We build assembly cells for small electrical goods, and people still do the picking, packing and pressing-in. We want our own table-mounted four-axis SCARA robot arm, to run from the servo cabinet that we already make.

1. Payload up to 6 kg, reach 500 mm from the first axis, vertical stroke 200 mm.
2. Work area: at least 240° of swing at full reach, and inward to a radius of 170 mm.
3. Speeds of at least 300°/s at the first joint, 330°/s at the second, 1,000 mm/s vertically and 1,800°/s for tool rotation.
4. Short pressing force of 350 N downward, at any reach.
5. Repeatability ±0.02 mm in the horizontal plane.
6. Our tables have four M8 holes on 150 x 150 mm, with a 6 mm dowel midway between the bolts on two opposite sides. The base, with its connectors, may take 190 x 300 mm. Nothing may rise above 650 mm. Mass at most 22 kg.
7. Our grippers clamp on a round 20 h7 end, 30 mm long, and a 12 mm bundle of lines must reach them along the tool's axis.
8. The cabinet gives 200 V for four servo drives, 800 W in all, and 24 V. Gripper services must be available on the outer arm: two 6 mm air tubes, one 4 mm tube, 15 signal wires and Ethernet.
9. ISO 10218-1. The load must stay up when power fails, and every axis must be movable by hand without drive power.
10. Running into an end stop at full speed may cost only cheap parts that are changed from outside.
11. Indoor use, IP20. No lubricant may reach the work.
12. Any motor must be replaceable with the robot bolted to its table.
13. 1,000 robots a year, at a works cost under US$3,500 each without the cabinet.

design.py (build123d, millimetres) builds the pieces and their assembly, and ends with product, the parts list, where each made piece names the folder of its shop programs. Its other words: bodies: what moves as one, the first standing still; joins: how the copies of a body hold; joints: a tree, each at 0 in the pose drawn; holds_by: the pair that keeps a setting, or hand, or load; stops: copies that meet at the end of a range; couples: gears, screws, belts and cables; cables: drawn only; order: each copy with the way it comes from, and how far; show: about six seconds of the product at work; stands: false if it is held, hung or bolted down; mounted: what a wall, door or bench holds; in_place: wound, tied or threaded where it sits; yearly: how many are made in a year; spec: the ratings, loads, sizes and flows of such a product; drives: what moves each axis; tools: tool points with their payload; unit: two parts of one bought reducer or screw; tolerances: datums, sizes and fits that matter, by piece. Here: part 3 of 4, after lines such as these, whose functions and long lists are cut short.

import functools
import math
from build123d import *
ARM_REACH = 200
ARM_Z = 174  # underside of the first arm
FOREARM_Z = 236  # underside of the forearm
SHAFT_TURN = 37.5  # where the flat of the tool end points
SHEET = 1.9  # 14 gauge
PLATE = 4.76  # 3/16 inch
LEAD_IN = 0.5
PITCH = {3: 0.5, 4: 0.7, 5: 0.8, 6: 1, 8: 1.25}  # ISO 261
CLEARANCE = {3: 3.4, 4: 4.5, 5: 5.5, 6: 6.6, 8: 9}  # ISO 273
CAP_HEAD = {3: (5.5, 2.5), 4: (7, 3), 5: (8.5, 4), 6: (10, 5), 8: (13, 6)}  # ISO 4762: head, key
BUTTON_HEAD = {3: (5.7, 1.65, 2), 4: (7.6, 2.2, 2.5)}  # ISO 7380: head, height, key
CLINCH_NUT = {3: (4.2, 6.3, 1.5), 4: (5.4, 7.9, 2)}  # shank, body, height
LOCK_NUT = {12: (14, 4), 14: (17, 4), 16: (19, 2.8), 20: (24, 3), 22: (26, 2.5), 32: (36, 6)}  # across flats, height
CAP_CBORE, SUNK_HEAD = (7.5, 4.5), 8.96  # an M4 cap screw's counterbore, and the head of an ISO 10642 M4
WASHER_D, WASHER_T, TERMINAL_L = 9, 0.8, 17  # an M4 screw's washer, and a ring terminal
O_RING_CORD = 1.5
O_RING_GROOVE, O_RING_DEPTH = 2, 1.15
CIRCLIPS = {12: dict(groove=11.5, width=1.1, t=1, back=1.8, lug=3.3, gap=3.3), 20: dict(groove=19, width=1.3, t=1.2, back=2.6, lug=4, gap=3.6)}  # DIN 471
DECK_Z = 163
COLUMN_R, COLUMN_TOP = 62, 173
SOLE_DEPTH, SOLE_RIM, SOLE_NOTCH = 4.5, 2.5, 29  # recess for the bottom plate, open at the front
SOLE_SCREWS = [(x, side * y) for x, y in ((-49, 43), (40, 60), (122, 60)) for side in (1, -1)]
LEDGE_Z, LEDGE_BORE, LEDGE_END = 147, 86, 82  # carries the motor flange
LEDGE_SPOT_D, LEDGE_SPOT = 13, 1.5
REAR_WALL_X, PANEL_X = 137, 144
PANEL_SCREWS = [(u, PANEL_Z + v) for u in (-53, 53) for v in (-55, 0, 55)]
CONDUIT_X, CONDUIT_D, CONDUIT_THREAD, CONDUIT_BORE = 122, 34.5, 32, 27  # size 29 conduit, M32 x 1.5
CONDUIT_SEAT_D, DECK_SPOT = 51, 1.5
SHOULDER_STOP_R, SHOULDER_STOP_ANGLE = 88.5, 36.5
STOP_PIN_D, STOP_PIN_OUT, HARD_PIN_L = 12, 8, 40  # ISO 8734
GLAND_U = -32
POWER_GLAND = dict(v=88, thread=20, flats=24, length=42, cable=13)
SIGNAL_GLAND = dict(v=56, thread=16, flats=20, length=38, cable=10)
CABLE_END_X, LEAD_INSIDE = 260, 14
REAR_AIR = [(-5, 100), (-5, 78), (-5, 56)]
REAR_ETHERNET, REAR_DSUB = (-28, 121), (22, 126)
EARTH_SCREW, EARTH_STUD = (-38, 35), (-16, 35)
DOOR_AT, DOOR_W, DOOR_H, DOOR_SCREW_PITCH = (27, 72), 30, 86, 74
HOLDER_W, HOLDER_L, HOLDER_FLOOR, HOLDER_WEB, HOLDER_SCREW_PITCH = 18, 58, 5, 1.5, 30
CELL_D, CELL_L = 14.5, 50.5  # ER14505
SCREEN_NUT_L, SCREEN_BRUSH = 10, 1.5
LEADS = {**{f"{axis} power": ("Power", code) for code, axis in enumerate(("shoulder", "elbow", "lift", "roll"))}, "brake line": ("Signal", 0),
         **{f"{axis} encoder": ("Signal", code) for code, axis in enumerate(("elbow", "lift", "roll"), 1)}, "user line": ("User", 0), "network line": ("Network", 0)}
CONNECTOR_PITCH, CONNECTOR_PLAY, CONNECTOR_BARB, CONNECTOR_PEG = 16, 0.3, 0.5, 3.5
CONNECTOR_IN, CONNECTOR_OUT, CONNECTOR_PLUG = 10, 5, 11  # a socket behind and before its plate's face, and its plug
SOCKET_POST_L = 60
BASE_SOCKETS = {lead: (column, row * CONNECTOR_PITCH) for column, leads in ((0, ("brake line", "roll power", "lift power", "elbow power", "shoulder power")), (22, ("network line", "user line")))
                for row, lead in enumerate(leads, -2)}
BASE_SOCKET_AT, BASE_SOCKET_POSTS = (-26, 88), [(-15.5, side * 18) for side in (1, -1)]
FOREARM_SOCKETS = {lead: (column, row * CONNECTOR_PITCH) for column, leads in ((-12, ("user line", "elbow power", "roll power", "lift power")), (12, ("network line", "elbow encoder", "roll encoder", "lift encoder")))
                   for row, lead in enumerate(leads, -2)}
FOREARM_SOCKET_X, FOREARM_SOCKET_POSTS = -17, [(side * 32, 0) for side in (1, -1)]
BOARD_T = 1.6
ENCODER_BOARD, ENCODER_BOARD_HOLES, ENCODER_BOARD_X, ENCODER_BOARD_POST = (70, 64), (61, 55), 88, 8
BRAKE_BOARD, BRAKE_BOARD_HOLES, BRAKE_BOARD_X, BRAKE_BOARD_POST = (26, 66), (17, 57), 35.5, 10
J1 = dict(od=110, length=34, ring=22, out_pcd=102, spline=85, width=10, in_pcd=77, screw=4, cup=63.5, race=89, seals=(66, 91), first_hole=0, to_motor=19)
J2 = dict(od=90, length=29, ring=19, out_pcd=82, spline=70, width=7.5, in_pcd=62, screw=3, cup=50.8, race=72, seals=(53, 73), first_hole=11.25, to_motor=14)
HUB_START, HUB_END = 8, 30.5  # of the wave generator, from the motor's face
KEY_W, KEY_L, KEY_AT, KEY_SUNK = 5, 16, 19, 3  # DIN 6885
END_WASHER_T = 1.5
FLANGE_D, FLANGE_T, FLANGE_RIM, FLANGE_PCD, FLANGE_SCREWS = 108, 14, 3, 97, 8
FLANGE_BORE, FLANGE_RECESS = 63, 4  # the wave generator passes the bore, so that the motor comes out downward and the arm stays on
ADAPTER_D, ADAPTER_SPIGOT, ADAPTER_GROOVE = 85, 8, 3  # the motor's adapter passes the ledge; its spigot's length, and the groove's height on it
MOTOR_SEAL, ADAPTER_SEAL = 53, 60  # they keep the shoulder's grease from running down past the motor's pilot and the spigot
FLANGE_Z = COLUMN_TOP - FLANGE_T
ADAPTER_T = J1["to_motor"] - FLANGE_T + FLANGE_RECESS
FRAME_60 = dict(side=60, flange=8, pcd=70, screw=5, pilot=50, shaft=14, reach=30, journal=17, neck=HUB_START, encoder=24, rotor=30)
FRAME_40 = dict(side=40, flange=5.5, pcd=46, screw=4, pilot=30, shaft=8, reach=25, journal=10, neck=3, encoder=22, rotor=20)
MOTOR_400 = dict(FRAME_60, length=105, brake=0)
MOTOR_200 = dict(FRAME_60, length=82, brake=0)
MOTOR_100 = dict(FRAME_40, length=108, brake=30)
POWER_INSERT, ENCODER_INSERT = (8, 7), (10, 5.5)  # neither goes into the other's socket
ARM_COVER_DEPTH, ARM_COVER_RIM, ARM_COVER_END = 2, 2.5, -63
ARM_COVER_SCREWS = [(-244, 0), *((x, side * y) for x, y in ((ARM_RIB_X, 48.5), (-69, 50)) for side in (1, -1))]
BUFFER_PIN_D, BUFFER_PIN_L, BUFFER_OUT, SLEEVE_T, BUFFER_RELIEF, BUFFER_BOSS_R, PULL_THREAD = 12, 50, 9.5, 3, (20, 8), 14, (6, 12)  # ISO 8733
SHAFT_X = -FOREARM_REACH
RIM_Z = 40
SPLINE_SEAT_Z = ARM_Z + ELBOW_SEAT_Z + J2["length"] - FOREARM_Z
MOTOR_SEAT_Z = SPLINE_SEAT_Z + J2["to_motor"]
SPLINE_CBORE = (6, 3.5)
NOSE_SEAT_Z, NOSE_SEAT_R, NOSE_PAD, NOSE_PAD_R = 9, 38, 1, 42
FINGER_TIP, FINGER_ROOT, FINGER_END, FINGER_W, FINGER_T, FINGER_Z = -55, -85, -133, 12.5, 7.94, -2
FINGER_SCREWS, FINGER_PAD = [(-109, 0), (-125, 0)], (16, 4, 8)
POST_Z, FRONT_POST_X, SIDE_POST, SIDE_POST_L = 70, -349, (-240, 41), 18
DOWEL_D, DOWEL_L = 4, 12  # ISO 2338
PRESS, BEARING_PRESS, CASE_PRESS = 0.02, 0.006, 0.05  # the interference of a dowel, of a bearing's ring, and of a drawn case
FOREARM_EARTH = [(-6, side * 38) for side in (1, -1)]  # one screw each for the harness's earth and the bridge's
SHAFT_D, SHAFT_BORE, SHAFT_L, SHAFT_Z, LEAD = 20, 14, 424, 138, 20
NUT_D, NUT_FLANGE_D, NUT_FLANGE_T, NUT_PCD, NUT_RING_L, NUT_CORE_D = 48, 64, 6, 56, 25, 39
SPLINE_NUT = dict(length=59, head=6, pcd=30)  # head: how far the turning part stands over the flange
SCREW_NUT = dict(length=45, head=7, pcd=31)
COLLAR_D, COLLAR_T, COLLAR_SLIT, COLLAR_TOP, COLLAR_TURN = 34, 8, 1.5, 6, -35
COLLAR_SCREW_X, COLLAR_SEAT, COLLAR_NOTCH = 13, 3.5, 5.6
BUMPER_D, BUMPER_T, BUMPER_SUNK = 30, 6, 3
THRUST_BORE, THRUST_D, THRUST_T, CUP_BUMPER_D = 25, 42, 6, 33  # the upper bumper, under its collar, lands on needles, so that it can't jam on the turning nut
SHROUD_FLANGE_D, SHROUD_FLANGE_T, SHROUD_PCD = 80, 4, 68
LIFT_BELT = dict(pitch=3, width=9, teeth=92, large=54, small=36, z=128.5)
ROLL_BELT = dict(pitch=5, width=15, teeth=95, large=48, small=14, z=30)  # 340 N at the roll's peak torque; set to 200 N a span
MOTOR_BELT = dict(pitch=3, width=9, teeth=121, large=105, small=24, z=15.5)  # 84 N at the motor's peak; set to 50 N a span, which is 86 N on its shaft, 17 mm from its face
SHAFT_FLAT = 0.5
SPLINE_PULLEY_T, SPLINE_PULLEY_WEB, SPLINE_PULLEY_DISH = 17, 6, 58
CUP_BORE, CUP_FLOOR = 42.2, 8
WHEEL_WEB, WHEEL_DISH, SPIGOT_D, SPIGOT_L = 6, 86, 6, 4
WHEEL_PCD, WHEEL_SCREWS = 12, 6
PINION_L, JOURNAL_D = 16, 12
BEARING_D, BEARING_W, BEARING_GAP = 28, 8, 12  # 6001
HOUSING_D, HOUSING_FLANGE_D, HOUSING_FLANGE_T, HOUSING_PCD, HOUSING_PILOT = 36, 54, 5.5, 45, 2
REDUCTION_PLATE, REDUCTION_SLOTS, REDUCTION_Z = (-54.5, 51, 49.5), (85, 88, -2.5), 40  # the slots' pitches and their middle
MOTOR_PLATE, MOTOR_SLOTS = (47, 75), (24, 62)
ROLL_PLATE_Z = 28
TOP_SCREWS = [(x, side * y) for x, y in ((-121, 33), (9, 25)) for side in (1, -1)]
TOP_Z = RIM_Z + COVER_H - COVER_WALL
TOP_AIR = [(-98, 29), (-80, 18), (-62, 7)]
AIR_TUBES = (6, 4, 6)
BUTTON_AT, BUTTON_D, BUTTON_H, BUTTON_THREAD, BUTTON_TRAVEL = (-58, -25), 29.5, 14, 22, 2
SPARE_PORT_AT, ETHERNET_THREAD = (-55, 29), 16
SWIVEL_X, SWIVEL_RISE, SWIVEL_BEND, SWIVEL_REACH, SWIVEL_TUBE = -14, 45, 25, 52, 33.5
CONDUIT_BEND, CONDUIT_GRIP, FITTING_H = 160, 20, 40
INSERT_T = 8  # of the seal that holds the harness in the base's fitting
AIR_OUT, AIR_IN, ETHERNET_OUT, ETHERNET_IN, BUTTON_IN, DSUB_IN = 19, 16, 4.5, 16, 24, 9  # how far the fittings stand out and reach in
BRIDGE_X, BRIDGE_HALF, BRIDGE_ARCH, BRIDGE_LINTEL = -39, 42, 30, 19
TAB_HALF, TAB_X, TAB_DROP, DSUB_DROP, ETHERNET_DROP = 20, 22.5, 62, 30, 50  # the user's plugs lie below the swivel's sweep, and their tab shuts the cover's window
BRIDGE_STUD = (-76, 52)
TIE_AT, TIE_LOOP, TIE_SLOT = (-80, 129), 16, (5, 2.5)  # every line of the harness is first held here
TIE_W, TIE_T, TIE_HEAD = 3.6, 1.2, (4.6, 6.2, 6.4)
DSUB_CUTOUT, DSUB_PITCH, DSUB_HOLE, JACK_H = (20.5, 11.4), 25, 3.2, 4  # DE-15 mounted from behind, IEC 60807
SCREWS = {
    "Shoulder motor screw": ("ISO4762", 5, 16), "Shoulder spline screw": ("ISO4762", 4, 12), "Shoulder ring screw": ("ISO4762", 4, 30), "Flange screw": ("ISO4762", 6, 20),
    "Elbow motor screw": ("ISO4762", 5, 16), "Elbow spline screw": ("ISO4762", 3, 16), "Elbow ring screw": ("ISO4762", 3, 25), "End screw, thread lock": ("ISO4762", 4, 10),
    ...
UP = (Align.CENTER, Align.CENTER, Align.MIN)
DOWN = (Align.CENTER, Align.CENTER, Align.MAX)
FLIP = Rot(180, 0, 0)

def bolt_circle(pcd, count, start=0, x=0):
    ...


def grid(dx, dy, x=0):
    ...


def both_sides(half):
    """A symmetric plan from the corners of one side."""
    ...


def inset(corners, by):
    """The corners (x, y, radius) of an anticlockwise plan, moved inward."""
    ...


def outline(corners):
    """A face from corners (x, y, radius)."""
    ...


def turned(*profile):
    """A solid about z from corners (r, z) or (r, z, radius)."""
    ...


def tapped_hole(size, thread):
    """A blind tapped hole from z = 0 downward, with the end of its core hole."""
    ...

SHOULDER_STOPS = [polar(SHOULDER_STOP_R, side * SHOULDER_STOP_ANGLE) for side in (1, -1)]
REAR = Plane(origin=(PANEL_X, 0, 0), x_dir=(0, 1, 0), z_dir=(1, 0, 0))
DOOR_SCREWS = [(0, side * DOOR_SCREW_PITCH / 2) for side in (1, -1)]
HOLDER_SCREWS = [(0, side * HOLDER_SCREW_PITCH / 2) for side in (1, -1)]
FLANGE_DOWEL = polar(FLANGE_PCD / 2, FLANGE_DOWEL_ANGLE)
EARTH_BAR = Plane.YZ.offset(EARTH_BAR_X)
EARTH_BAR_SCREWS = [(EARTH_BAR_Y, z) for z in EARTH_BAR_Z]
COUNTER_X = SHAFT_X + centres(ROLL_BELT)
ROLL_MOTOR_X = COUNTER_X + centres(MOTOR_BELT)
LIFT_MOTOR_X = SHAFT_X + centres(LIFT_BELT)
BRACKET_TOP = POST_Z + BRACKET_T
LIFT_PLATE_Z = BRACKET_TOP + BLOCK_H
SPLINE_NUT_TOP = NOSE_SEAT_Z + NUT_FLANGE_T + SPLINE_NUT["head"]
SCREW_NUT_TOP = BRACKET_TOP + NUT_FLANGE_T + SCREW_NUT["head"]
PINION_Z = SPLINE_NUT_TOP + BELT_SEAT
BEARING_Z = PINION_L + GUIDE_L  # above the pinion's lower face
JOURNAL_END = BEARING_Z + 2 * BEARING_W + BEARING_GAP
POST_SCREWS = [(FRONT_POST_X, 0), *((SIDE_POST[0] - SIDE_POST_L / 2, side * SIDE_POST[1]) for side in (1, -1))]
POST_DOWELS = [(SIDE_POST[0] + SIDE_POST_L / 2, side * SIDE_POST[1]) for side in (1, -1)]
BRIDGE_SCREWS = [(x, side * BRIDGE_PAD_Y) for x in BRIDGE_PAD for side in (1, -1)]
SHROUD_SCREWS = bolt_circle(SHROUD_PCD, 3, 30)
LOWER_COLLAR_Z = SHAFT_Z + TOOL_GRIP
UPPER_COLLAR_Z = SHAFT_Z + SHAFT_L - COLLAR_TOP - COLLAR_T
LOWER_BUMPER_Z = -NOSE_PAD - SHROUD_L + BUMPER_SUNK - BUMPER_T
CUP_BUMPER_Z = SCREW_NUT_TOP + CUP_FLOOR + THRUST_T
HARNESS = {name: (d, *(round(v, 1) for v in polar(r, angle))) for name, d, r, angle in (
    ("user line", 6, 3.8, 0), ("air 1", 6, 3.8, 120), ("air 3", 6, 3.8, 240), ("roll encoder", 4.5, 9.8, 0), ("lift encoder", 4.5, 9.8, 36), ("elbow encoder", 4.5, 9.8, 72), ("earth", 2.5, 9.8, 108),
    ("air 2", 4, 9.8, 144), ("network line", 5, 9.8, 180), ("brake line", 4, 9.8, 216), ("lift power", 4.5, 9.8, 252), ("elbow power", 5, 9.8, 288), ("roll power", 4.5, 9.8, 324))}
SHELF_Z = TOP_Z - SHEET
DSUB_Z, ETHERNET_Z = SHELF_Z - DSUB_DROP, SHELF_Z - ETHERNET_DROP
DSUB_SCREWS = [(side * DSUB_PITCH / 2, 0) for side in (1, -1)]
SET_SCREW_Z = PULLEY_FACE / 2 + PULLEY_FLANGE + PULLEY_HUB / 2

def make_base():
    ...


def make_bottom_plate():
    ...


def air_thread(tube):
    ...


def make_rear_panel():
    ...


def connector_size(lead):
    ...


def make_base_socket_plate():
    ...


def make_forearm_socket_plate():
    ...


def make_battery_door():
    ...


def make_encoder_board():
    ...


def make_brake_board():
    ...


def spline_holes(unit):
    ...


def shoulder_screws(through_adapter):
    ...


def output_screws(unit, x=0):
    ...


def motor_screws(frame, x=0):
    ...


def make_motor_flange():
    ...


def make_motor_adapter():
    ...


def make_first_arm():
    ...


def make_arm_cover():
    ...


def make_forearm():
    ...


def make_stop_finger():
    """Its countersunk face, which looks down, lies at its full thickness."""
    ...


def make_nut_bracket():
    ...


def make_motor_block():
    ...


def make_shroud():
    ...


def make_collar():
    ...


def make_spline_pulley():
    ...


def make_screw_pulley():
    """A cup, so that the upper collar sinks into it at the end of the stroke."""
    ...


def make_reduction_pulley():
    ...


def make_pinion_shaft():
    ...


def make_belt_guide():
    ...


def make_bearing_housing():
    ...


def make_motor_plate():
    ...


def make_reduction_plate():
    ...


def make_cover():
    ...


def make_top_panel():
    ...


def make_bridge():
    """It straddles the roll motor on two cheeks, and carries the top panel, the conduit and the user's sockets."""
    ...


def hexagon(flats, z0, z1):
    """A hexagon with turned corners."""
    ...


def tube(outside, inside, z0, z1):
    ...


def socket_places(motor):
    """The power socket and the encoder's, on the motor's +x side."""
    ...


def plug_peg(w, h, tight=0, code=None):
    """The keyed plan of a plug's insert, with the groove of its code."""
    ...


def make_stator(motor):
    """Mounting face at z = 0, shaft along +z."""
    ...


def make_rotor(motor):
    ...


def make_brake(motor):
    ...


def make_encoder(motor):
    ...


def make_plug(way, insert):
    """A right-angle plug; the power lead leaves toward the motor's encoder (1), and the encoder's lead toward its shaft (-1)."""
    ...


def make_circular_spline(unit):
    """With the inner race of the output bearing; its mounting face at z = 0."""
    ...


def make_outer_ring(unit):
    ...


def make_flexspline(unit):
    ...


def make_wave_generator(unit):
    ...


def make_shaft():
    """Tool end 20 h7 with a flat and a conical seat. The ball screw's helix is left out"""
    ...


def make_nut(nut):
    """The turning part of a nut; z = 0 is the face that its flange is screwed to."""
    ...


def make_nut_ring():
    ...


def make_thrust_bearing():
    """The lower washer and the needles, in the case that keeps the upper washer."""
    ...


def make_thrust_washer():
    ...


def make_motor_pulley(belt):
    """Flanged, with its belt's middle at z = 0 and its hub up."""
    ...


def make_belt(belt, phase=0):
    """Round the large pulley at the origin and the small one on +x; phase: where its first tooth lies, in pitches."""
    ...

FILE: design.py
# ---------------------------------------------------------------- Bought fittings

def make_conduit_fitting():
    thread, r, socket = CONDUIT_THREAD / 2, 21.5, CONDUIT_D / 2 + 0.2
    with BuildPart() as fitting:
        add(turned((CONDUIT_BORE / 2, -10), (thread - 1, -10), (thread, -9), (thread, 0), (24.5, 0), (24.5, 4, 1), (r - 0.5, 4), (r - 0.5, 17), (r, 17), (r, FITTING_H, 1), (socket, FITTING_H),
                   (socket, FITTING_H - CONDUIT_GRIP), (CONDUIT_BORE / 2, FITTING_H - CONDUIT_GRIP)))
        with Locations((0, 0, 6)), PolarLocations(r, 6, 30):  # spanner flats
            Box(2, 14, 9, align=UP, mode=Mode.SUBTRACT)
    return fitting.part


def make_harness_seal():
    with BuildPart() as seal:
        Cylinder(CONDUIT_BORE / 2 + 0.45, INSERT_T, align=UP)
        for d, a, b in HARNESS.values():
            with Locations((a, b)):
                Hole(d / 2 + 0.1)
    return seal.part


def swivel_seat(grow):
    r = SWIVEL_TUBE / 2 + grow
    return [(r, 18), (r, 15 + grow), (r + 1.5, 15 + grow), (r + 1.5, 12 - grow), (r, 12 - grow), (r, 8 - grow), (CONDUIT_BORE / 2, 8 - grow)]


def make_swivel_base():
    thread = CONDUIT_THREAD / 2
    with BuildPart() as base:
        add(hexagon(42, 0, 7))
        Hole(thread)
        add(turned((CONDUIT_BORE / 2, -10), (thread - 1, -10), (thread, -9), (thread, 7), (21.5, 7), (21.5, 11.5), (20.7, 11.5), (20.7, 13), (21.5, 13), (21.5, 18, 1), *swivel_seat(0.1)))
    return base.part


def make_swivel_elbow():
    start, socket, nut = SWIVEL_RISE - SWIVEL_BEND, CONDUIT_D / 2 + 0.2, SWIVEL_REACH - 14
    along = Pos(0, 0, SWIVEL_RISE) * Rot(0, 90, 0)
    with BuildPart() as elbow:
        add(turned((CONDUIT_BORE / 2, start), (SWIVEL_TUBE / 2, start), *swivel_seat(0)[1:]))
        with BuildSketch(Plane.XY.offset(start)):
            Circle(SWIVEL_TUBE / 2)
            add(outline(both_sides([(0, SWIVEL_TUBE / 2 + 0.5, 0), (SWIVEL_TUBE / 2 + 0.5, SWIVEL_TUBE / 2 + 0.5, 12)])))  # the inner shell, with a seam on each side
            Circle(CONDUIT_BORE / 2, mode=Mode.SUBTRACT)
        revolve(axis=Axis((SWIVEL_BEND, 0, start), (0, 1, 0)), revolution_arc=90)
        with Locations(along):
            add(turned((CONDUIT_BORE / 2, SWIVEL_BEND), (SWIVEL_TUBE / 2, SWIVEL_BEND), (SWIVEL_TUBE / 2, SWIVEL_BEND + 3), (23, SWIVEL_BEND + 3, 1.5), (23, nut - 3), (24, nut - 2), (24, SWIVEL_REACH, 2), (socket, SWIVEL_REACH),
                       (socket, SWIVEL_REACH - CONDUIT_GRIP), (CONDUIT_BORE / 2, SWIVEL_REACH - CONDUIT_GRIP)))
            with Locations((0, 0, nut + 1)), PolarLocations(24, 20):  # grip of the cap nut
                Box(2, 3.5, nut, align=UP, mode=Mode.SUBTRACT)
    return elbow.part


def make_gland(gland):
    thread, flats, end, bore = gland["thread"] / 2, gland["flats"], gland["length"], gland["cable"] / 2
    with BuildPart() as body:
        add(turned((0, -9), (thread - 1, -9), (thread, -8), (thread, 16), (flats / 2 - 1, 16), (flats / 2 - 2, end, 3), (0, end)))
        add(hexagon(flats, 0, 6))
        add(hexagon(flats, 10, 22))
        Hole(bore + 0.3)
        add(tube(2 * bore + 1, 2 * bore - 0.2, end - 9, end - 3))  # the claws, drawn shut by the cap
    return body.part


def make_screen_nut(gland):
    """A gland's lock nut, with a brush that bears on the cable's bared screen."""
    size, brush = gland["thread"], SCREEN_NUT_L - SCREEN_BRUSH
    flats, height = LOCK_NUT[size]
    with BuildPart() as nut:
        add(make_lock_nut(size))
        add(turned((size / 2 + 0.2, height), (flats / 2 - 0.2, height), (flats / 2 - 0.2, SCREEN_NUT_L), (gland["cable"] / 2, SCREEN_NUT_L), (gland["cable"] / 2, brush), (size / 2 + 0.2, brush)))
    return nut.part


@functools.cache
def make_panel_socket(lead):
    """It snaps into a plate that lies under z = 0, with an ear on each side."""
    w, h = connector_size(lead)
    side, catch, barb = w / 2, -SHEET - 0.1, (w + CONNECTOR_PLAY) / 2 + CONNECTOR_BARB
    half = [(side, -CONNECTOR_IN), (barb, catch), (barb - 0.8, catch), (side - 0.7, 1 - CONNECTOR_IN), (side - 1.6, 1 - CONNECTOR_IN), (side - 1.6, 0.3 - SHEET), (side, 0.3 - SHEET),
            (side, 0), (side + 2, 0), (side + 2, 1.5), (side, 1.5), (side, CONNECTOR_OUT)]
    with BuildPart() as socket:
        with BuildSketch(Plane.XZ):
            Polygon(*half, *((-x, z) for x, z in half[::-1]), align=None)
        extrude(amount=h / 2, both=True)
        extrude(Pos(0, 0, CONNECTOR_OUT) * plug_peg(w - 2, h - 2, 0, LEADS[lead][1]), -CONNECTOR_PEG - 0.5, mode=Mode.SUBTRACT)
    return socket.part


@functools.cache
def make_cable_plug(lead):
    w, h = connector_size(lead)
    with BuildPart() as plug:
        Box(w, h, CONNECTOR_PLUG, align=UP)
        chamfer(plug.faces().sort_by(Axis.Z)[-1].edges(), 1)
        with Locations((w / 2, 0, 1)):  # thumb latch
            Box(3, 4, CONNECTOR_PLUG - 3, align=UP)
        extrude(plug_peg(w - 2, h - 2, PRESS, LEADS[lead][1]), -CONNECTOR_PEG)
    return plug.part


def make_lead(gland):
    """The start of a cable to the controller."""
    return turned((0, -LEAD_INSIDE), (gland["cable"] / 2, -LEAD_INSIDE), (gland["cable"] / 2, CABLE_END_X - PANEL_X - SHEET, 1), (0, CABLE_END_X - PANEL_X - SHEET))


def collar_stem(size):
    return [(size / 2 + 1, AIR_OUT - 3), (size / 2 + 1, AIR_OUT - 7), (size / 2 + 1.5, AIR_OUT - 7), (size / 2 + 1.5, AIR_OUT - 8)]


def make_air_fitting(size):
    """A push-in bulkhead union; the panel's outer face at z = 0."""
    r = air_thread(size) / 2
    with BuildPart() as body:
        add(turned((0, -AIR_IN), (r - 1.5, -AIR_IN), (r - 1.5, 2 - AIR_IN), (r - 0.5, 2 - AIR_IN), (r - 0.5, -SHEET), (r, -SHEET), (r, AIR_OUT - 7), (r - 1.2, AIR_OUT - 5.8), (r - 1.2, AIR_OUT - 3), *collar_stem(size), (0, AIR_OUT - 8)))
        add(hexagon(LOCK_NUT[2 * r][0], -SHEET - 4, -SHEET))
        Hole(size / 2 + 0.05)
    return body.part


def make_release_collar(size):
    r = air_thread(size) / 2 - 0.1
    return turned((size / 2 + 0.05, AIR_OUT - 8), *collar_stem(size)[::-1], (r, AIR_OUT - 3, 0.8), (r, AIR_OUT, 0.8), (size / 2 + 1, AIR_OUT), (size / 2 + 0.05, AIR_OUT - 1))


def make_ethernet_socket():
    """It comes ready wired, and goes in from behind; the panel's outer face at z = 0."""
    r = ETHERNET_THREAD / 2
    with BuildPart() as socket:
        add(turned((0, -ETHERNET_IN), (r - 2, -ETHERNET_IN), (r - 2, -10), (r + 2, -10), (r + 2, -SHEET), (r, -SHEET), (r, ETHERNET_OUT - LEAD_IN), (r - LEAD_IN, ETHERNET_OUT),
                   (r - 2, ETHERNET_OUT), (r - 2, -5), (4, -5), (4, 1), (0, 1)))
        with Locations((0, 0, 1)):  # the cross of its X coding
            Box(1, 8, 4, align=DOWN, mode=Mode.SUBTRACT)
            Box(8, 1, 4, align=DOWN, mode=Mode.SUBTRACT)
    return socket.part


def make_blanking_plug():
    r = ETHERNET_THREAD / 2
    return turned((0, -6), (r, -6), (r, 0), (11, 0), (11, 2, 1), (r, 2), (r - 0.5, 1.2), (0, 1.2))


def make_button_body():
    r, thread = BUTTON_D / 2, BUTTON_THREAD / 2
    return turned((0, -BUTTON_IN), (thread - 2, -BUTTON_IN), (thread - 2, -10), (thread, -10), (thread, 0), (r, 0), (r, 4), (r - 0.8, 4), (r - 0.8, 3.5 - BUTTON_TRAVEL),
                  (6.1, 3.5 - BUTTON_TRAVEL), (6.1, -8 - BUTTON_TRAVEL), (0, -8 - BUTTON_TRAVEL))


def make_button_cap():
    r = BUTTON_D / 2 - 0.9
    return turned((0, -8), (6, -8), (6, 3.5), (r, 3.5), (r, 6), (r - 2, BUTTON_H - 1, 6), (2, BUTTON_H, 10), (0, BUTTON_H))


def make_dsub():  # DE-15 socket, behind a sheet that lies on z = 0
    with BuildPart() as socket:
        with BuildSketch():
            RectangleRounded(30.8, 12.5, 1)
        extrude(amount=-1)
        with BuildSketch() as shell:
            Trapezoid(17.2, 7.9, 80)
            fillet(shell.vertices(), 2.5)
        extrude(amount=6)
        Box(19, 10.5, DSUB_IN, align=DOWN)
        with Locations(*DSUB_SCREWS):
            Cylinder(2.7, 5, align=DOWN)
            Hole(1.5)
        with Locations(*((2.3 * (k - 2) + 0.6 * (-1) ** row, 2 * row, 6) for k in range(5) for row in (-1, 0, 1))):
            Cylinder(0.5, 4, align=DOWN, mode=Mode.SUBTRACT)
    return socket.part


def make_cell_holder():
    axis = HOLDER_FLOOR + CELL_D / 2
    with BuildPart() as holder:
        Box(HOLDER_W, HOLDER_L, axis + 2.8, align=UP)
        with Locations(Pos(0, 0, axis) * Rot(90, 0, 0)):
            Cylinder(CELL_D / 2, CELL_L, mode=Mode.SUBTRACT)
        with Locations(*HOLDER_SCREWS):
            Cylinder(CLEARANCE[3] / 2, axis, align=UP, mode=Mode.SUBTRACT)
        with BuildSketch(Plane.XY.offset(HOLDER_WEB)), Locations(*HOLDER_SCREWS):  # traps for the nuts
            RegularPolygon(2.85, 6, major_radius=False)
        extrude(amount=axis, mode=Mode.SUBTRACT)
    return holder.part


def make_cell():
    return turned((0, 0), (CELL_D / 2, 0, 0.5), (CELL_D / 2, CELL_L - 1.3, 0.5), (2.2, CELL_L - 1.3), (2.2, CELL_L), (0, CELL_L))


def make_ring_terminal():
    with BuildPart() as terminal:
        with BuildSketch():
            Circle(4.25)
            Rectangle(TERMINAL_L / 2, 4, align=(Align.MIN, Align.CENTER))
            Circle(2.15, mode=Mode.SUBTRACT)
        extrude(amount=WASHER_T)
        with Locations(Pos(TERMINAL_L, 0, 2.5) * Rot(0, 90, 0)):
            Cylinder(2.4, TERMINAL_L / 2 + 1, align=DOWN)
    return terminal.part


def make_shoulder_buffer():
    return tube(BUFFER_PIN_D + 2 * SLEEVE_T, BUFFER_PIN_D + 2 * PRESS, 0, BUFFER_OUT)


def make_elbow_buffer():
    with BuildPart() as pad:
        Box(*FINGER_PAD)
    return pad.part


def make_bumper(outside, inside):
    return tube(outside, inside, 0, BUMPER_T)


def make_cable_tie():
    """Through two slots of a sheet that lies before x = 0, and round the leads behind it."""
    half = TIE_LOOP / 2
    loop = both_sides([(-TIE_LOOP, half, half), (SHEET, half, 0)])
    with BuildPart() as tie:
        with BuildSketch():
            add(outline(inset(loop, -TIE_T)))
            add(outline(loop), mode=Mode.SUBTRACT)
        extrude(amount=TIE_W / 2, both=True)
        with Locations((-1, half + TIE_T / 2)):
            Box(*TIE_HEAD, align=(Align.MAX, Align.MIN, Align.CENTER))
    return tie.part


# ---------------------------------------------------------------- Standard parts

def shank(size, length):
    lead = 0.6 * PITCH[size]
    return [(0, -length), (size / 2 - lead, -length), (size / 2, lead - length), (size / 2, 0)]


def with_socket(body, top, key, depth):
    with BuildPart() as screw:
        add(body)
        with BuildSketch(Plane.XY.offset(top)):
            RegularPolygon(key / 2, 6, major_radius=False)
        extrude(amount=-depth, mode=Mode.SUBTRACT)
    return screw.part


@functools.cache
def make_screw(name):
    standard, size, length = SCREWS[name]
    if standard == "ISO4026":
        return with_socket(turned(*shank(size, length), (0, 0)), 0, size / 2, 1.2)
    if standard == "ISO10642":
        return with_socket(turned(*shank(size, length)[:-1], (size / 2, (size - SUNK_HEAD) / 2), (SUNK_HEAD / 2, 0), (0, 0)), 0, BUTTON_HEAD[size][2], 0.4 * size)
    if standard == "ISO7380":
        head, height, key = BUTTON_HEAD[size]
        return with_socket(turned(*shank(size, length), (head / 2, 0), (head / 2, 0.15 * height), (0.36 * head, 0.8 * height, size / 2), (0.2 * head, height), (0, height)), height, key, 0.6 * height)
    (head, key), lift = CAP_HEAD[size], WASHER_T if standard == "DIN6900" else 0
    washer = [(WASHER_D / 2, 0), (WASHER_D / 2, lift)] if lift else []
    return with_socket(turned(*shank(size, length - lift), *washer, (head / 2, lift), (head / 2, lift + 0.9 * size), (head / 2 - 0.1 * size, lift + size), (0, lift + size)), lift + size, key, 0.55 * size)


def make_hex_nut(thread, flats, height):
    with BuildPart() as nut:
        add(hexagon(flats, 0, height))
        Hole(thread / 2)
    return nut.part


def make_insert_nut():  # ISO 10511 M4
    with BuildPart() as nut:
        add(hexagon(7, 0, 3.2))
        add(turned((0, 3.2), (3.3, 3.2), (3.3, 5, 0.5), (0, 5)))
        Hole(2)
    return nut.part


def make_lock_nut(thread):
    return make_hex_nut(thread, *LOCK_NUT[thread])


def make_standoff(size, flats, length, stud):
    with BuildPart() as standoff:
        add(hexagon(flats, 0, length))
        add(turned(*shank(size, stud), (0, 0)))
        with Locations((0, 0, length)):
            Cylinder(size / 2, min(2 * size, length - 1), align=DOWN, mode=Mode.SUBTRACT)
    return standoff.part


def make_clinch_nut(size):
    neck, body, height = CLINCH_NUT[size]
    return turned((size / 2, -0.9), (neck / 2, -0.9), (neck / 2, 0), (body / 2, 0), (body / 2, height), (size / 2, height))


def make_pin(d, length):
    return turned((0, 0), (d / 2 - 0.4, 0), (d / 2, 0.4), (d / 2, length - 0.4), (d / 2 - 0.4, length), (0, length))


def make_stop_pin():
    r = STOP_PIN_D / 2
    return turned((0, 0), (r - 0.4, 0), (r, 1.5), (r, HARD_PIN_L, 1), (0, HARD_PIN_L))


def make_buffer_pin():
    with BuildPart() as pin:
        add(make_pin(BUFFER_PIN_D, BUFFER_PIN_L))
        with Locations((0, 0, BUFFER_PIN_L)):
            add(tapped_hole(*PULL_THREAD), mode=Mode.SUBTRACT)
    return pin.part


def make_o_ring(bore):
    with BuildPart() as ring:
        Torus((bore + O_RING_CORD) / 2, O_RING_CORD / 2)
    return ring.part


def make_key():
    with BuildPart() as key:
        with BuildSketch():
            SlotOverall(KEY_L, KEY_W)
        extrude(amount=KEY_W)
    return key.part


def make_circlip(shaft):
    clip = CIRCLIPS[shaft]
    inner, lug = clip["groove"] / 2, clip["lug"]
    x = (clip["gap"] + lug) / 2
    with BuildPart() as ring:
        with BuildSketch():
            with Locations((0, 0.2 * clip["back"])):
                Circle(inner + 0.8 * clip["back"])
            with Locations((-x, -inner - 0.2 * lug), (x, -inner - 0.2 * lug)):
                RectangleRounded(lug, 1.2 * lug, lug / 4)
                Circle(lug / 4.4, mode=Mode.SUBTRACT)
            Circle(inner, mode=Mode.SUBTRACT)
            Rectangle(clip["gap"], 2 * inner, align=(Align.CENTER, Align.MAX), mode=Mode.SUBTRACT)
        extrude(amount=clip["t"])
    return ring.part


# ---------------------------------------------------------------- Where the pieces stand

TURN_OVER = Rot(0, 180, 0)
ARM = Pos(0, 0, ARM_Z)
FOREARM = Pos(-ARM_REACH, 0, FOREARM_Z)
SOLE = Pos(0, 0, SOLE_DEPTH - SHEET)
INSIDE, BACK = REAR.location, REAR.location * Pos(0, 0, SHEET)  # the two faces of the rear panel
DOOR = BACK * Pos(*DOOR_AT)
TOP = FOREARM * Pos(0, 0, TOP_Z)
TAB = FOREARM * Plane.YZ.offset(TAB_X).location * Pos(0, DSUB_Z)
FLANGE, SHOULDER_MOTOR, SHOULDER_UNIT = Pos(0, 0, FLANGE_Z), Pos(0, 0, COLUMN_TOP - J1["to_motor"]), Pos(0, 0, COLUMN_TOP)
ELBOW_MOTOR, ELBOW_UNIT = FOREARM * Pos(0, 0, MOTOR_SEAT_Z) * TURN_OVER, FOREARM * Pos(0, 0, SPLINE_SEAT_Z) * TURN_OVER
LIFT_MOTOR = FOREARM * Pos(LIFT_MOTOR_X, 0, LIFT_PLATE_Z)

ROLL_MOTOR = FOREARM * Pos(ROLL_MOTOR_X, 0, ROLL_PLATE_Z + PLATE) * TURN_OVER
NOSE_AXIS, COUNTER_AXIS = FOREARM * Pos(SHAFT_X, 0), FOREARM * Pos(COUNTER_X, 0)
HALF_TOOTH = 180 / ROLL_BELT["small"]
MOTOR_BELT_PHASE = HALF_TOOTH * MOTOR_BELT["large"] / 360 % 1
ROLL_TURN = MOTOR_BELT_PHASE * 360 / MOTOR_BELT["small"]
SPLINE_TURN, PINION = NOSE_AXIS * Rot(0, 0, SHAFT_TURN), COUNTER_AXIS * Pos(0, 0, PINION_Z) * Rot(0, 0, HALF_TOOTH)
MOTOR_PULLEYS = [FOREARM * Pos(LIFT_MOTOR_X, 0, LIFT_BELT["z"]), FOREARM * Pos(ROLL_MOTOR_X, 0, MOTOR_BELT["z"]) * Rot(0, 0, 180 + ROLL_TURN)]
REDUCTION_TOP = COUNTER_AXIS * Pos(0, 0, REDUCTION_Z + PLATE)
BEARINGS = [PINION * Pos(0, 0, z) for z in (BEARING_Z, JOURNAL_END - BEARING_W)]
COLLARS = [Pos(SHAFT_X - ARM_REACH, 0, z) * Rot(0, 0, COLLAR_TURN) for z in (LOWER_COLLAR_Z, UPPER_COLLAR_Z)]
ENCODER_BOARD_AT = SOLE * Pos(ENCODER_BOARD_X, 0, ENCODER_BOARD_POST)
BRAKE_BOARD_AT = REDUCTION_TOP * Pos(BRAKE_BOARD_X, 0, BRAKE_BOARD_POST)
STUDS = [BACK * Pos(*EARTH_STUD) * FLIP, FOREARM * Plane.XZ.offset(BRIDGE_HALF).location * Pos(*BRIDGE_STUD) * FLIP]
GLANDS = [BACK * Pos(GLAND_U, gland["v"]) for gland in (POWER_GLAND, SIGNAL_GLAND)]
AIR_PORTS = {size: [face * Pos(*place) for face, places in ((BACK, REAR_AIR), (TOP, TOP_AIR)) for place, tube_size in zip(places, AIR_TUBES) if tube_size == size] for size in (6, 4)}
ETHERNETS, SPARE_PORT = [BACK * Pos(*REAR_ETHERNET), TAB * Pos(0, ETHERNET_Z - DSUB_Z, SHEET)], TOP * Pos(*SPARE_PORT_AT)
DSUBS = [INSIDE * Pos(*REAR_DSUB), TAB]
BEHIND = Pos(0, 0, -SHEET) * FLIP  # from a panel's outer face to its inner one
SHOULDER_PLUGS, ELBOW_PLUGS, ROLL_PLUGS, LIFT_PLUGS = MOTOR_PLUGS = [[place * socket for socket in socket_places(motor)] for place, motor in (
    (SHOULDER_MOTOR, MOTOR_400), (ELBOW_MOTOR, MOTOR_200), (ROLL_MOTOR, MOTOR_100), (LIFT_MOTOR, MOTOR_100))]
LIFT_PLATE_SEATS = [FOREARM * Pos(x, y, LIFT_PLATE_Z + PLATE) for x, y in grid(*MOTOR_SLOTS, LIFT_MOTOR_X)]
ROLL_PLATE_SEATS = [FOREARM * Pos(x, y, ROLL_PLATE_Z + PLATE) for x, y in grid(*MOTOR_SLOTS, ROLL_MOTOR_X)]
REDUCTION_SEATS = [REDUCTION_TOP * Pos(x, y) for x, y in grid(*REDUCTION_SLOTS)]
SHOULDER_BUFFER, FINGER = ARM * Pos(-SHOULDER_STOP_R, 0) * FLIP, FOREARM * Pos(0, 0, FINGER_Z) * FLIP
ELBOW_BUFFERS = [FINGER * Pos(FINGER_TIP - 1 - FINGER_PAD[0] / 2, side * (FINGER_W + FINGER_PAD[1]) / 2, FINGER_T / 2) for side in (1, -1)]
BONDS = [*(EARTH_BAR.location * Pos(u, v) * Rot(0, 0, 180) for u, v in EARTH_BAR_SCREWS), *(FOREARM * Pos(x, y, MOTOR_SEAT_Z) * Rot(0, 0, 180) for x, y in FOREARM_EARTH)]
TERMINALS = [*(stud * Pos(0, 0, SHEET) for stud in STUDS), *BONDS]
BASE_PLATE_AT = INSIDE * Pos(*BASE_SOCKET_AT, -SOCKET_POST_L) * FLIP
FOREARM_PLATE_AT = REDUCTION_TOP * Pos(FOREARM_SOCKET_X, 0, SOCKET_POST_L) * Rot(0, 0, 90)
SOCKETS = {(body, lead): plate * Pos(x, y, SHEET) for body, plate, sockets in (("base", BASE_PLATE_AT, BASE_SOCKETS), ("forearm", FOREARM_PLATE_AT, FOREARM_SOCKETS)) for lead, (x, y) in sockets.items()}
SOCKETS_OF, PLUGGED = {lead: [place for (_, name), place in SOCKETS.items() if name == lead] for lead in LEADS}, Pos(0, 0, CONNECTOR_OUT)
TIES = [FOREARM * Pos(TIE_AT[0], 0, TIE_AT[1]) * Rot(0, 0, turn) * Plane.YZ.location * Pos(BRIDGE_HALF - SHEET, 0) for turn in (0, 180)]
SET_SCREWS = [Rot(0, 0, angle) * Pos(FRAME_40["shaft"] / 2 - flat + SCREWS["Set screw"][2], 0, SET_SCREW_Z) * Rot(0, 90, 0) for angle, flat in ((0, SHAFT_FLAT), (90, 0))]
ON_TERMINAL = Pos(0, 0, WASHER_T)


def from_above(frame, points, z=0):
    return [frame * Pos(x, y, z) for x, y in points]


def from_below(frame, points, z=0):
    return [place * FLIP for place in from_above(frame, points, z)]


if __name__ == "__main__":
    motor_plate, motor_block, collar, stop_pin = make_motor_plate(), make_motor_block(), make_collar(), make_stop_pin()
    stator_100, rotor_100, brake_100, encoder_100 = make_stator(MOTOR_100), make_rotor(MOTOR_100), make_brake(MOTOR_100), make_encoder(MOTOR_100)
    plug, reversed_plug, key, nut_ring, dsub, ethernet_socket = make_plug(1, POWER_INSERT), make_plug(-1, ENCODER_INSERT), make_key(), make_nut_ring(), make_dsub(), make_ethernet_socket()
    end_washer, terminal, cable_tie, elbow_buffer = tube(20, 4.3, 0, END_WASHER_T), make_ring_terminal(), make_cable_tie(), make_elbow_buffer()
    inner_ring, outer_ring = tube(17.1, JOURNAL_D, 0, BEARING_W), tube(BEARING_D, 17.2, 0, BEARING_W)
    clinch_nut, door_nut, dowel, stud = make_clinch_nut(4), make_clinch_nut(3), make_pin(DOWEL_D, DOWEL_L), make_pin(4, 10)
    insert_nut, holder_nut = make_insert_nut(), make_hex_nut(3, 5.5, 2.4)
    socket_post, board_post, jack_screw = make_standoff(4, 7, SOCKET_POST_L, 8), make_standoff(3, 5.5, BRAKE_BOARD_POST, 6), make_standoff(3, 4.75, JACK_H, 6)
    clinch_post = tube(CLINCH_NUT[3][0], 3, 0, ENCODER_BOARD_POST)
    fitting_6, fitting_4, release_6, release_4 = make_air_fitting(6), make_air_fitting(4), make_release_collar(6), make_release_collar(4)
    nut_12, nut_14, nut_16 = make_lock_nut(12), make_lock_nut(14), make_lock_nut(16)
    assembly = Compound(children=[
        Location() * make_base(),  # Base-1
        *[place * stop_pin for place in from_above(Location(), SHOULDER_STOPS, DECK_Z + STOP_PIN_OUT - HARD_PIN_L)],  # Stop pin
        Pos(CONDUIT_X, 0, DECK_Z - DECK_SPOT) * make_conduit_fitting(),  # Conduit fitting-1
        Pos(CONDUIT_X, 0, DECK_Z - DECK_SPOT - 10 + INSERT_T) * TURN_OVER * make_harness_seal(),  # Harness seal-1
        SOLE * make_bottom_plate(),  # Bottom plate-1
        *[place * make_screw("Bottom screw") for place in from_below(SOLE, SOLE_SCREWS)],  # Bottom screw
        *[place * clinch_post for place in from_above(SOLE, grid(*ENCODER_BOARD_HOLES, ENCODER_BOARD_X))],  # Clinch standoff
        ENCODER_BOARD_AT * make_encoder_board(),  # Encoder board-1
        *[place * make_screw("Encoder board screw") for place in from_above(ENCODER_BOARD_AT, grid(*ENCODER_BOARD_HOLES), BOARD_T)],  # Encoder board screw
        INSIDE * make_rear_panel(),  # Rear panel-1
        *[place * make_screw("Rear screw") for place in from_above(BACK, PANEL_SCREWS)],  # Rear screw
        GLANDS[0] * make_gland(POWER_GLAND),  # Power gland-1
        GLANDS[0] * BEHIND * make_screen_nut(POWER_GLAND),  # Screen nut M20-1
        GLANDS[0] * make_lead(POWER_GLAND),  # Power cable-1
        GLANDS[1] * make_gland(SIGNAL_GLAND),  # Signal gland-1
        GLANDS[1] * BEHIND * make_screen_nut(SIGNAL_GLAND),  # Screen nut M16-1
        GLANDS[1] * make_lead(SIGNAL_GLAND),  # Signal cable-1
        *[place * nut_16 for place in (*ETHERNETS, SPARE_PORT * BEHIND)],  # Lock nut M16
        *[place * ethernet_socket for place in ETHERNETS],  # Ethernet socket
        SPARE_PORT * make_blanking_plug(),  # Blanking plug-1
        *[place * fitting_6 for place in AIR_PORTS[6]],  # Air fitting 6
        *[place * release_6 for place in AIR_PORTS[6]],  # Release collar 6
        *[place * nut_14 for place in AIR_PORTS[6]],  # Lock nut M14
        *[place * fitting_4 for place in AIR_PORTS[4]],  # Air fitting 4
        *[place * release_4 for place in AIR_PORTS[4]],  # Release collar 4
        *[place * nut_12 for place in AIR_PORTS[4]],  # Lock nut M12
        *[place * dsub for place in DSUBS],  # User socket
        *[place * jack_screw for socket in DSUBS for place in from_above(socket, DSUB_SCREWS, SHEET)],  # Jack screw
        *[place * stud for place in STUDS],  # Earth stud
        *[place * terminal for place in TERMINALS],  # Ring terminal
        *[place * ON_TERMINAL * insert_nut for place in TERMINALS[:2]],  # Earth nut
        *[place * ON_TERMINAL * make_screw("Bond screw") for place in BONDS],  # Bond screw
        BASE_PLATE_AT * make_base_socket_plate(),  # Base socket plate-1
        FOREARM_PLATE_AT * make_forearm_socket_plate(),  # Forearm socket plate-1
        *[place * socket_post for place in from_below(BASE_PLATE_AT, BASE_SOCKET_POSTS) + from_above(FOREARM_PLATE_AT, FOREARM_SOCKET_POSTS, -SOCKET_POST_L)],  # Socket post
        *[place * insert_nut for place in from_above(BASE_PLATE_AT, BASE_SOCKET_POSTS, SHEET)],  # Socket plate nut
        *[place * make_screw("Socket plate screw") for place in from_above(BACK * Pos(*BASE_SOCKET_AT), BASE_SOCKET_POSTS) + from_above(FOREARM_PLATE_AT, FOREARM_SOCKET_POSTS, SHEET)],  # Socket plate screw
        *[place * make_panel_socket("shoulder power") for place in SOCKETS_OF["shoulder power"]],  # Shoulder power socket
        *[place * make_panel_socket("elbow power") for place in SOCKETS_OF["elbow power"]],  # Elbow power socket
        *[place * make_panel_socket("lift power") for place in SOCKETS_OF["lift power"]],  # Lift power socket
        *[place * make_panel_socket("roll power") for place in SOCKETS_OF["roll power"]],  # Roll power socket
        *[place * make_panel_socket("brake line") for place in SOCKETS_OF["brake line"]],  # Brake line socket
        *[place * make_panel_socket("elbow encoder") for place in SOCKETS_OF["elbow encoder"]],  # Elbow encoder socket
        *[place * make_panel_socket("lift encoder") for place in SOCKETS_OF["lift encoder"]],  # Lift encoder socket
        *[place * make_panel_socket("roll encoder") for place in SOCKETS_OF["roll encoder"]],  # Roll encoder socket
        *[place * make_panel_socket("user line") for place in SOCKETS_OF["user line"]],  # User line socket
        *[place * make_panel_socket("network line") for place in SOCKETS_OF["network line"]],  # Network line socket
        *[place * PLUGGED * make_cable_plug("shoulder power") for place in SOCKETS_OF["shoulder power"]],  # Shoulder power plug
        *[place * PLUGGED * make_cable_plug("elbow power") for place in SOCKETS_OF["elbow power"]],  # Elbow power plug
        *[place * PLUGGED * make_cable_plug("lift power") for place in SOCKETS_OF["lift power"]],  # Lift power plug
        *[place * PLUGGED * make_cable_plug("roll power") for place in SOCKETS_OF["roll power"]],  # Roll power plug
        *[place * PLUGGED * make_cable_plug("brake line") for place in SOCKETS_OF["brake line"]],  # Brake line plug
        *[place * PLUGGED * make_cable_plug("elbow encoder") for place in SOCKETS_OF["elbow encoder"]],  # Elbow encoder plug
        *[place * PLUGGED * make_cable_plug("lift encoder") for place in SOCKETS_OF["lift encoder"]],  # Lift encoder plug
        *[place * PLUGGED * make_cable_plug("roll encoder") for place in SOCKETS_OF["roll encoder"]],  # Roll encoder plug
        *[place * PLUGGED * make_cable_plug("user line") for place in SOCKETS_OF["user line"]],  # User line plug
        *[place * PLUGGED * make_cable_plug("network line") for place in SOCKETS_OF["network line"]],  # Network line plug
        *[place * BEHIND * clinch_nut for place in (BACK * Pos(*EARTH_SCREW), *from_above(TOP, TOP_SCREWS))],  # Clinch nut
        BACK * Pos(*EARTH_SCREW) * make_screw("Earth screw"),  # Earth screw-1
        *[place * BEHIND * door_nut for place in from_above(DOOR, DOOR_SCREWS)],  # Door nut
        DOOR * make_battery_door(),  # Battery door-1
        *[place * make_screw("Door screw") for place in from_above(DOOR, DOOR_SCREWS, SHEET)],  # Door screw
        DOOR * FLIP * make_cell_holder(),  # Cell holder-1
        *[place * make_screw("Holder screw") for place in from_above(DOOR, HOLDER_SCREWS, SHEET)],  # Holder screw
        *[place * holder_nut for place in from_below(DOOR, HOLDER_SCREWS, -HOLDER_WEB)],  # Holder nut
        DOOR * Pos(0, CELL_L / 2, -HOLDER_FLOOR - CELL_D / 2) * Rot(90, 0, 0) * make_cell(),  # Cell-1

        FLANGE * make_motor_flange(),  # Motor flange-1
        SHOULDER_MOTOR * make_motor_adapter(),  # Motor adapter-1
        SHOULDER_MOTOR * Pos(0, 0, ADAPTER_T + ADAPTER_GROOVE + O_RING_GROOVE / 2) * make_o_ring(ADAPTER_SEAL),  # Adapter seal-1
        *[place * make_screw("Adapter screw") for place in from_below(SHOULDER_MOTOR, shoulder_screws(True))],  # Adapter screw
        SHOULDER_MOTOR * Pos(0, 0, O_RING_DEPTH / 2) * make_o_ring(MOTOR_SEAL),  # Motor seal-1
        *[place * make_screw("Flange screw") for place in from_below(Location(), bolt_circle(FLANGE_PCD, FLANGE_SCREWS), LEDGE_Z + LEDGE_SPOT)],  # Flange screw
        SHOULDER_MOTOR * make_stator(MOTOR_400),  # Shoulder stator-1
        SHOULDER_MOTOR * make_rotor(MOTOR_400),  # Shoulder rotor-1
        SHOULDER_MOTOR * make_encoder(MOTOR_400),  # Shoulder encoder-1
        *[place * make_screw("Shoulder motor screw") for place in from_below(SHOULDER_MOTOR, motor_screws(FRAME_60), -FRAME_60["flange"])],  # Shoulder motor screw
        SHOULDER_UNIT * make_circular_spline(J1),  # Shoulder circular spline-1
        SHOULDER_UNIT * make_outer_ring(J1),  # Shoulder bearing ring-1
        SHOULDER_UNIT * make_flexspline(J1),  # Shoulder flexspline-1
        SHOULDER_UNIT * make_wave_generator(J1),  # Shoulder wave generator-1
        SHOULDER_UNIT * Pos(0, 0, O_RING_DEPTH / 2) * make_o_ring(J1["seals"][0]),  # Shoulder inner seal-1
        SHOULDER_UNIT * Pos(0, 0, J1["length"] - O_RING_DEPTH / 2) * make_o_ring(J1["seals"][1]),  # Shoulder outer seal-1
        *[place * make_screw("Shoulder spline screw") for place in from_below(FLANGE, shoulder_screws(False), FLANGE_RECESS + CAP_CBORE[1])],  # Shoulder spline screw
        *[place * make_screw("Shoulder ring screw") for place in from_below(SHOULDER_UNIT, output_screws(J1), J1["length"] - J1["ring"])],  # Shoulder ring screw
        *[place * Pos(FRAME_60["shaft"] / 2 - KEY_SUNK, 0, KEY_AT) * Rot(0, 90, 0) * key for place in (SHOULDER_MOTOR, ELBOW_MOTOR)],  # Key
        *[place * Pos(0, 0, HUB_END) * end_washer for place in (SHOULDER_MOTOR, ELBOW_MOTOR)],  # End washer
        *[place * Pos(0, 0, HUB_END + END_WASHER_T) * make_screw("End screw, thread lock") for place in (SHOULDER_MOTOR, ELBOW_MOTOR)],  # End screw, thread lock
        *[power * plug for power, _ in MOTOR_PLUGS],  # Motor plug
        *[encoder * reversed_plug for _, encoder in MOTOR_PLUGS],  # Reversed plug

        ARM * make_first_arm(),  # First arm-1
        ARM * Pos(0, 0, ARM_COVER_DEPTH - SHEET) * make_arm_cover(),  # Arm cover-1
        *[place * make_screw("Arm cover screw") for place in from_below(ARM, ARM_COVER_SCREWS, ARM_COVER_DEPTH - SHEET)],  # Arm cover screw
        SHOULDER_BUFFER * Pos(0, 0, BUFFER_OUT - BUFFER_PIN_L) * make_buffer_pin(),  # Buffer pin-1
        SHOULDER_BUFFER * make_shoulder_buffer(),  # Shoulder buffer-1
        FINGER * make_stop_finger(),  # Stop finger-1
        *[place * make_screw("Finger screw") for place in from_above(FINGER, FINGER_SCREWS, FINGER_T)],  # Finger screw
        *[place * elbow_buffer for place in ELBOW_BUFFERS],  # Elbow buffer

        FOREARM * make_forearm(),  # Forearm-1
        ELBOW_MOTOR * make_stator(MOTOR_200),  # Elbow stator-1
        ELBOW_MOTOR * make_rotor(MOTOR_200),  # Elbow rotor-1
        ELBOW_MOTOR * make_encoder(MOTOR_200),  # Elbow encoder-1
        *[place * make_screw("Elbow motor screw") for place in from_below(ELBOW_MOTOR, motor_screws(FRAME_60), -FRAME_60["flange"])],  # Elbow motor screw
        ELBOW_UNIT * make_circular_spline(J2),  # Elbow circular spline-1
        ELBOW_UNIT * make_outer_ring(J2),  # Elbow bearing ring-1
        ELBOW_UNIT * make_flexspline(J2),  # Elbow flexspline-1
        ELBOW_UNIT * make_wave_generator(J2),  # Elbow wave generator-1
        ELBOW_UNIT * Pos(0, 0, O_RING_DEPTH / 2) * make_o_ring(J2["seals"][0]),  # Elbow inner seal-1
        ELBOW_UNIT * Pos(0, 0, J2["length"] - O_RING_DEPTH / 2) * make_o_ring(J2["seals"][1]),  # Elbow outer seal-1
        *[place * make_screw("Elbow spline screw") for place in from_below(ELBOW_MOTOR, spline_holes(J2), SPLINE_CBORE[1])],  # Elbow spline screw
        *[place * make_screw("Elbow ring screw") for place in from_below(ELBOW_UNIT, output_screws(J2), J2["length"] - J2["ring"])],  # Elbow ring screw

        Pos(SHAFT_X - ARM_REACH, 0, SHAFT_Z) * Rot(0, 0, SHAFT_TURN - 90) * make_shaft(),  # Shaft-1
        *[place * collar for place in COLLARS],  # Collar
        *[place * Pos(COLLAR_SCREW_X, COLLAR_SEAT, COLLAR_T / 2) * Rot(-90, 0, 0) * make_screw("Collar screw") for place in COLLARS],  # Collar screw
        COLLARS[1] * Pos(0, 0, COLLAR_T) * Rot(0, 0, -90) * make_circlip(SHAFT_D),  # Shaft circlip-1
        NOSE_AXIS * Pos(0, 0, LOWER_BUMPER_Z) * make_bumper(BUMPER_D, SHAFT_D + 1),  # Bumper-1
        NOSE_AXIS * Pos(0, 0, CUP_BUMPER_Z - THRUST_T) * make_thrust_bearing(),  # Thrust bearing-1
        NOSE_AXIS * Pos(0, 0, CUP_BUMPER_Z - THRUST_T) * make_thrust_washer(),  # Thrust washer-1
        COLLARS[1] * Pos(0, 0, -BUMPER_T) * make_bumper(CUP_BUMPER_D, SHAFT_D + 1),  # Cup bumper-1
        NOSE_AXIS * Pos(0, 0, -NOSE_PAD) * make_shroud(),  # Shroud-1
        *[place * make_screw("Shroud screw") for place in from_below(NOSE_AXIS, SHROUD_SCREWS, -NOSE_PAD - SHROUD_FLANGE_T)],  # Shroud screw
        NOSE_AXIS * Pos(0, 0, NOSE_SEAT_Z) * nut_ring,  # Spline nut bearing-1
        SPLINE_TURN * Pos(0, 0, NOSE_SEAT_Z) * make_nut(SPLINE_NUT),  # Spline nut-1
        *[place * make_screw("Spline nut screw") for place in from_above(NOSE_AXIS, bolt_circle(NUT_PCD, 6), NOSE_SEAT_Z + NUT_FLANGE_T)],  # Spline nut screw
        SPLINE_TURN * Pos(0, 0, SPLINE_NUT_TOP) * make_spline_pulley(),  # Spline pulley-1
        *[place * make_screw("Spline pulley screw") for place in from_above(SPLINE_TURN, bolt_circle(SPLINE_NUT["pcd"], 4), SPLINE_NUT_TOP + SPLINE_PULLEY_WEB)],  # Spline pulley screw
        FOREARM * Pos(0, 0, POST_Z) * make_nut_bracket(),  # Nut bracket-1
        *[place * dowel for place in from_above(FOREARM, POST_DOWELS, POST_Z - DOWEL_L / 2) + from_above(FLANGE, [FLANGE_DOWEL], -DOWEL_L / 2)],  # Dowel
        *[place * make_screw("Post screw") for place in from_above(FOREARM, POST_SCREWS, BRACKET_TOP)],  # Post screw
        NOSE_AXIS * Pos(0, 0, BRACKET_TOP) * nut_ring,  # Screw nut bearing-1
        NOSE_AXIS * Pos(0, 0, BRACKET_TOP) * make_nut(SCREW_NUT),  # Screw nut-1
        *[place * make_screw("Screw nut screw") for place in from_above(NOSE_AXIS, bolt_circle(NUT_PCD, 6), BRACKET_TOP + NUT_FLANGE_T)],  # Screw nut screw
        NOSE_AXIS * Pos(0, 0, SCREW_NUT_TOP) * make_screw_pulley(),  # Screw pulley-1
        *[place * make_screw("Cup screw") for place in from_above(NOSE_AXIS, bolt_circle(SCREW_NUT["pcd"], 4), SCREW_NUT_TOP + CUP_FLOOR - CAP_CBORE[1])],  # Cup screw

        *[FOREARM * Pos(LIFT_MOTOR_X, side * MOTOR_SLOTS[1] / 2, BRACKET_TOP) * motor_block for side in (1, -1)],  # Motor block
        *[place * motor_plate for place in (LIFT_MOTOR, FOREARM * Pos(ROLL_MOTOR_X, 0, ROLL_PLATE_Z))],  # Motor plate
        *[place * make_screw("Lift plate screw") for place in LIFT_PLATE_SEATS],  # Lift plate screw
        *[place * make_screw("Roll plate screw") for place in ROLL_PLATE_SEATS],  # Roll plate screw
        LIFT_MOTOR * stator_100,  # Lift stator-1
        LIFT_MOTOR * rotor_100,  # Lift rotor-1
        LIFT_MOTOR * brake_100,  # Lift brake-1
        LIFT_MOTOR * encoder_100,  # Lift encoder-1
        *[place * make_screw("Lift motor screw") for place in from_below(LIFT_MOTOR, motor_screws(FRAME_40), -FRAME_40["flange"])],  # Lift motor screw
        MOTOR_PULLEYS[0] * make_motor_pulley(LIFT_BELT),  # Lift motor pulley-1
        NOSE_AXIS * Pos(0, 0, LIFT_BELT["z"]) * make_belt(LIFT_BELT),  # Lift belt-1
        ROLL_MOTOR * stator_100,  # Roll stator-1
        ROLL_MOTOR * Rot(0, 0, -ROLL_TURN) * rotor_100,  # Roll rotor-1
        ROLL_MOTOR * brake_100,  # Roll brake-1
        ROLL_MOTOR * encoder_100,  # Roll encoder-1
        *[place * make_screw("Roll motor screw") for place in from_below(ROLL_MOTOR, motor_screws(FRAME_40), -FRAME_40["flange"])],  # Roll motor screw
        MOTOR_PULLEYS[1] * make_motor_pulley(MOTOR_BELT),  # Roll motor pulley-1
        *[pulley * place * make_screw("Set screw") for pulley in MOTOR_PULLEYS for place in SET_SCREWS],  # Set screw
        COUNTER_AXIS * Pos(0, 0, MOTOR_BELT["z"]) * make_belt(MOTOR_BELT, MOTOR_BELT_PHASE),  # Motor belt-1
        NOSE_AXIS * Pos(0, 0, ROLL_BELT["z"]) * make_belt(ROLL_BELT),  # Roll belt-1

        COUNTER_AXIS * Pos(0, 0, REDUCTION_Z) * make_reduction_plate(),  # Reduction plate-1
        *[place * make_screw("Reduction plate screw") for place in REDUCTION_SEATS],  # Reduction plate screw
        REDUCTION_TOP * make_bearing_housing(),  # Bearing housing-1
        *[place * make_screw("Housing screw") for place in from_above(REDUCTION_TOP, bolt_circle(HOUSING_PCD, 4, 45), HOUSING_FLANGE_T)],  # Housing screw
        *[place * outer_ring for place in BEARINGS],  # Bearing outer ring
        *[place * inner_ring for place in BEARINGS],  # Bearing inner ring
        PINION * make_pinion_shaft(),  # Pinion shaft-1
        PINION * Pos(0, 0, PINION_L) * make_belt_guide(),  # Belt guide-1
        PINION * Pos(0, 0, JOURNAL_END) * make_circlip(JOURNAL_D),  # Circlip-1
        PINION * make_reduction_pulley(),  # Reduction pulley-1
        *[place * make_screw("Wheel screw") for place in from_below(PINION, bolt_circle(WHEEL_PCD, WHEEL_SCREWS), -WHEEL_WEB)],  # Wheel screw
        *[place * board_post for place in from_above(REDUCTION_TOP, grid(*BRAKE_BOARD_HOLES, BRAKE_BOARD_X))],  # Board post
        BRAKE_BOARD_AT * make_brake_board(),  # Brake board-1
        *[place * make_screw("Brake board screw") for place in from_above(BRAKE_BOARD_AT, grid(*BRAKE_BOARD_HOLES), BOARD_T)],  # Brake board screw

        FOREARM * make_bridge(),  # Bridge-1
        *[place * make_screw("Bridge screw, thread lock") for place in from_above(FOREARM, BRIDGE_SCREWS, MOTOR_SEAT_Z + SHEET)],  # Bridge screw, thread lock
        *[place * cable_tie for place in TIES],  # Cable tie
        FOREARM * Pos(0, 0, SHELF_Z) * make_top_panel(),  # Top panel-1
        TOP * Pos(SWIVEL_X, 0, -SHEET) * Rot(0, 0, 30) * BEHIND * make_lock_nut(CONDUIT_THREAD),  # Weld nut-1
        TOP * Pos(SWIVEL_X, 0) * make_swivel_base(),  # Swivel base-1
        TOP * Pos(SWIVEL_X, 0) * make_swivel_elbow(),  # Swivel elbow-1
        TOP * Pos(*BUTTON_AT) * make_button_body(),  # Button body-1
        TOP * Pos(*BUTTON_AT) * make_button_cap(),  # Button cap-1
        TOP * Pos(*BUTTON_AT) * BEHIND * make_lock_nut(BUTTON_THREAD),  # Lock nut M22-1
        FOREARM * Pos(0, 0, RIM_Z) * make_cover(),  # Cover-1
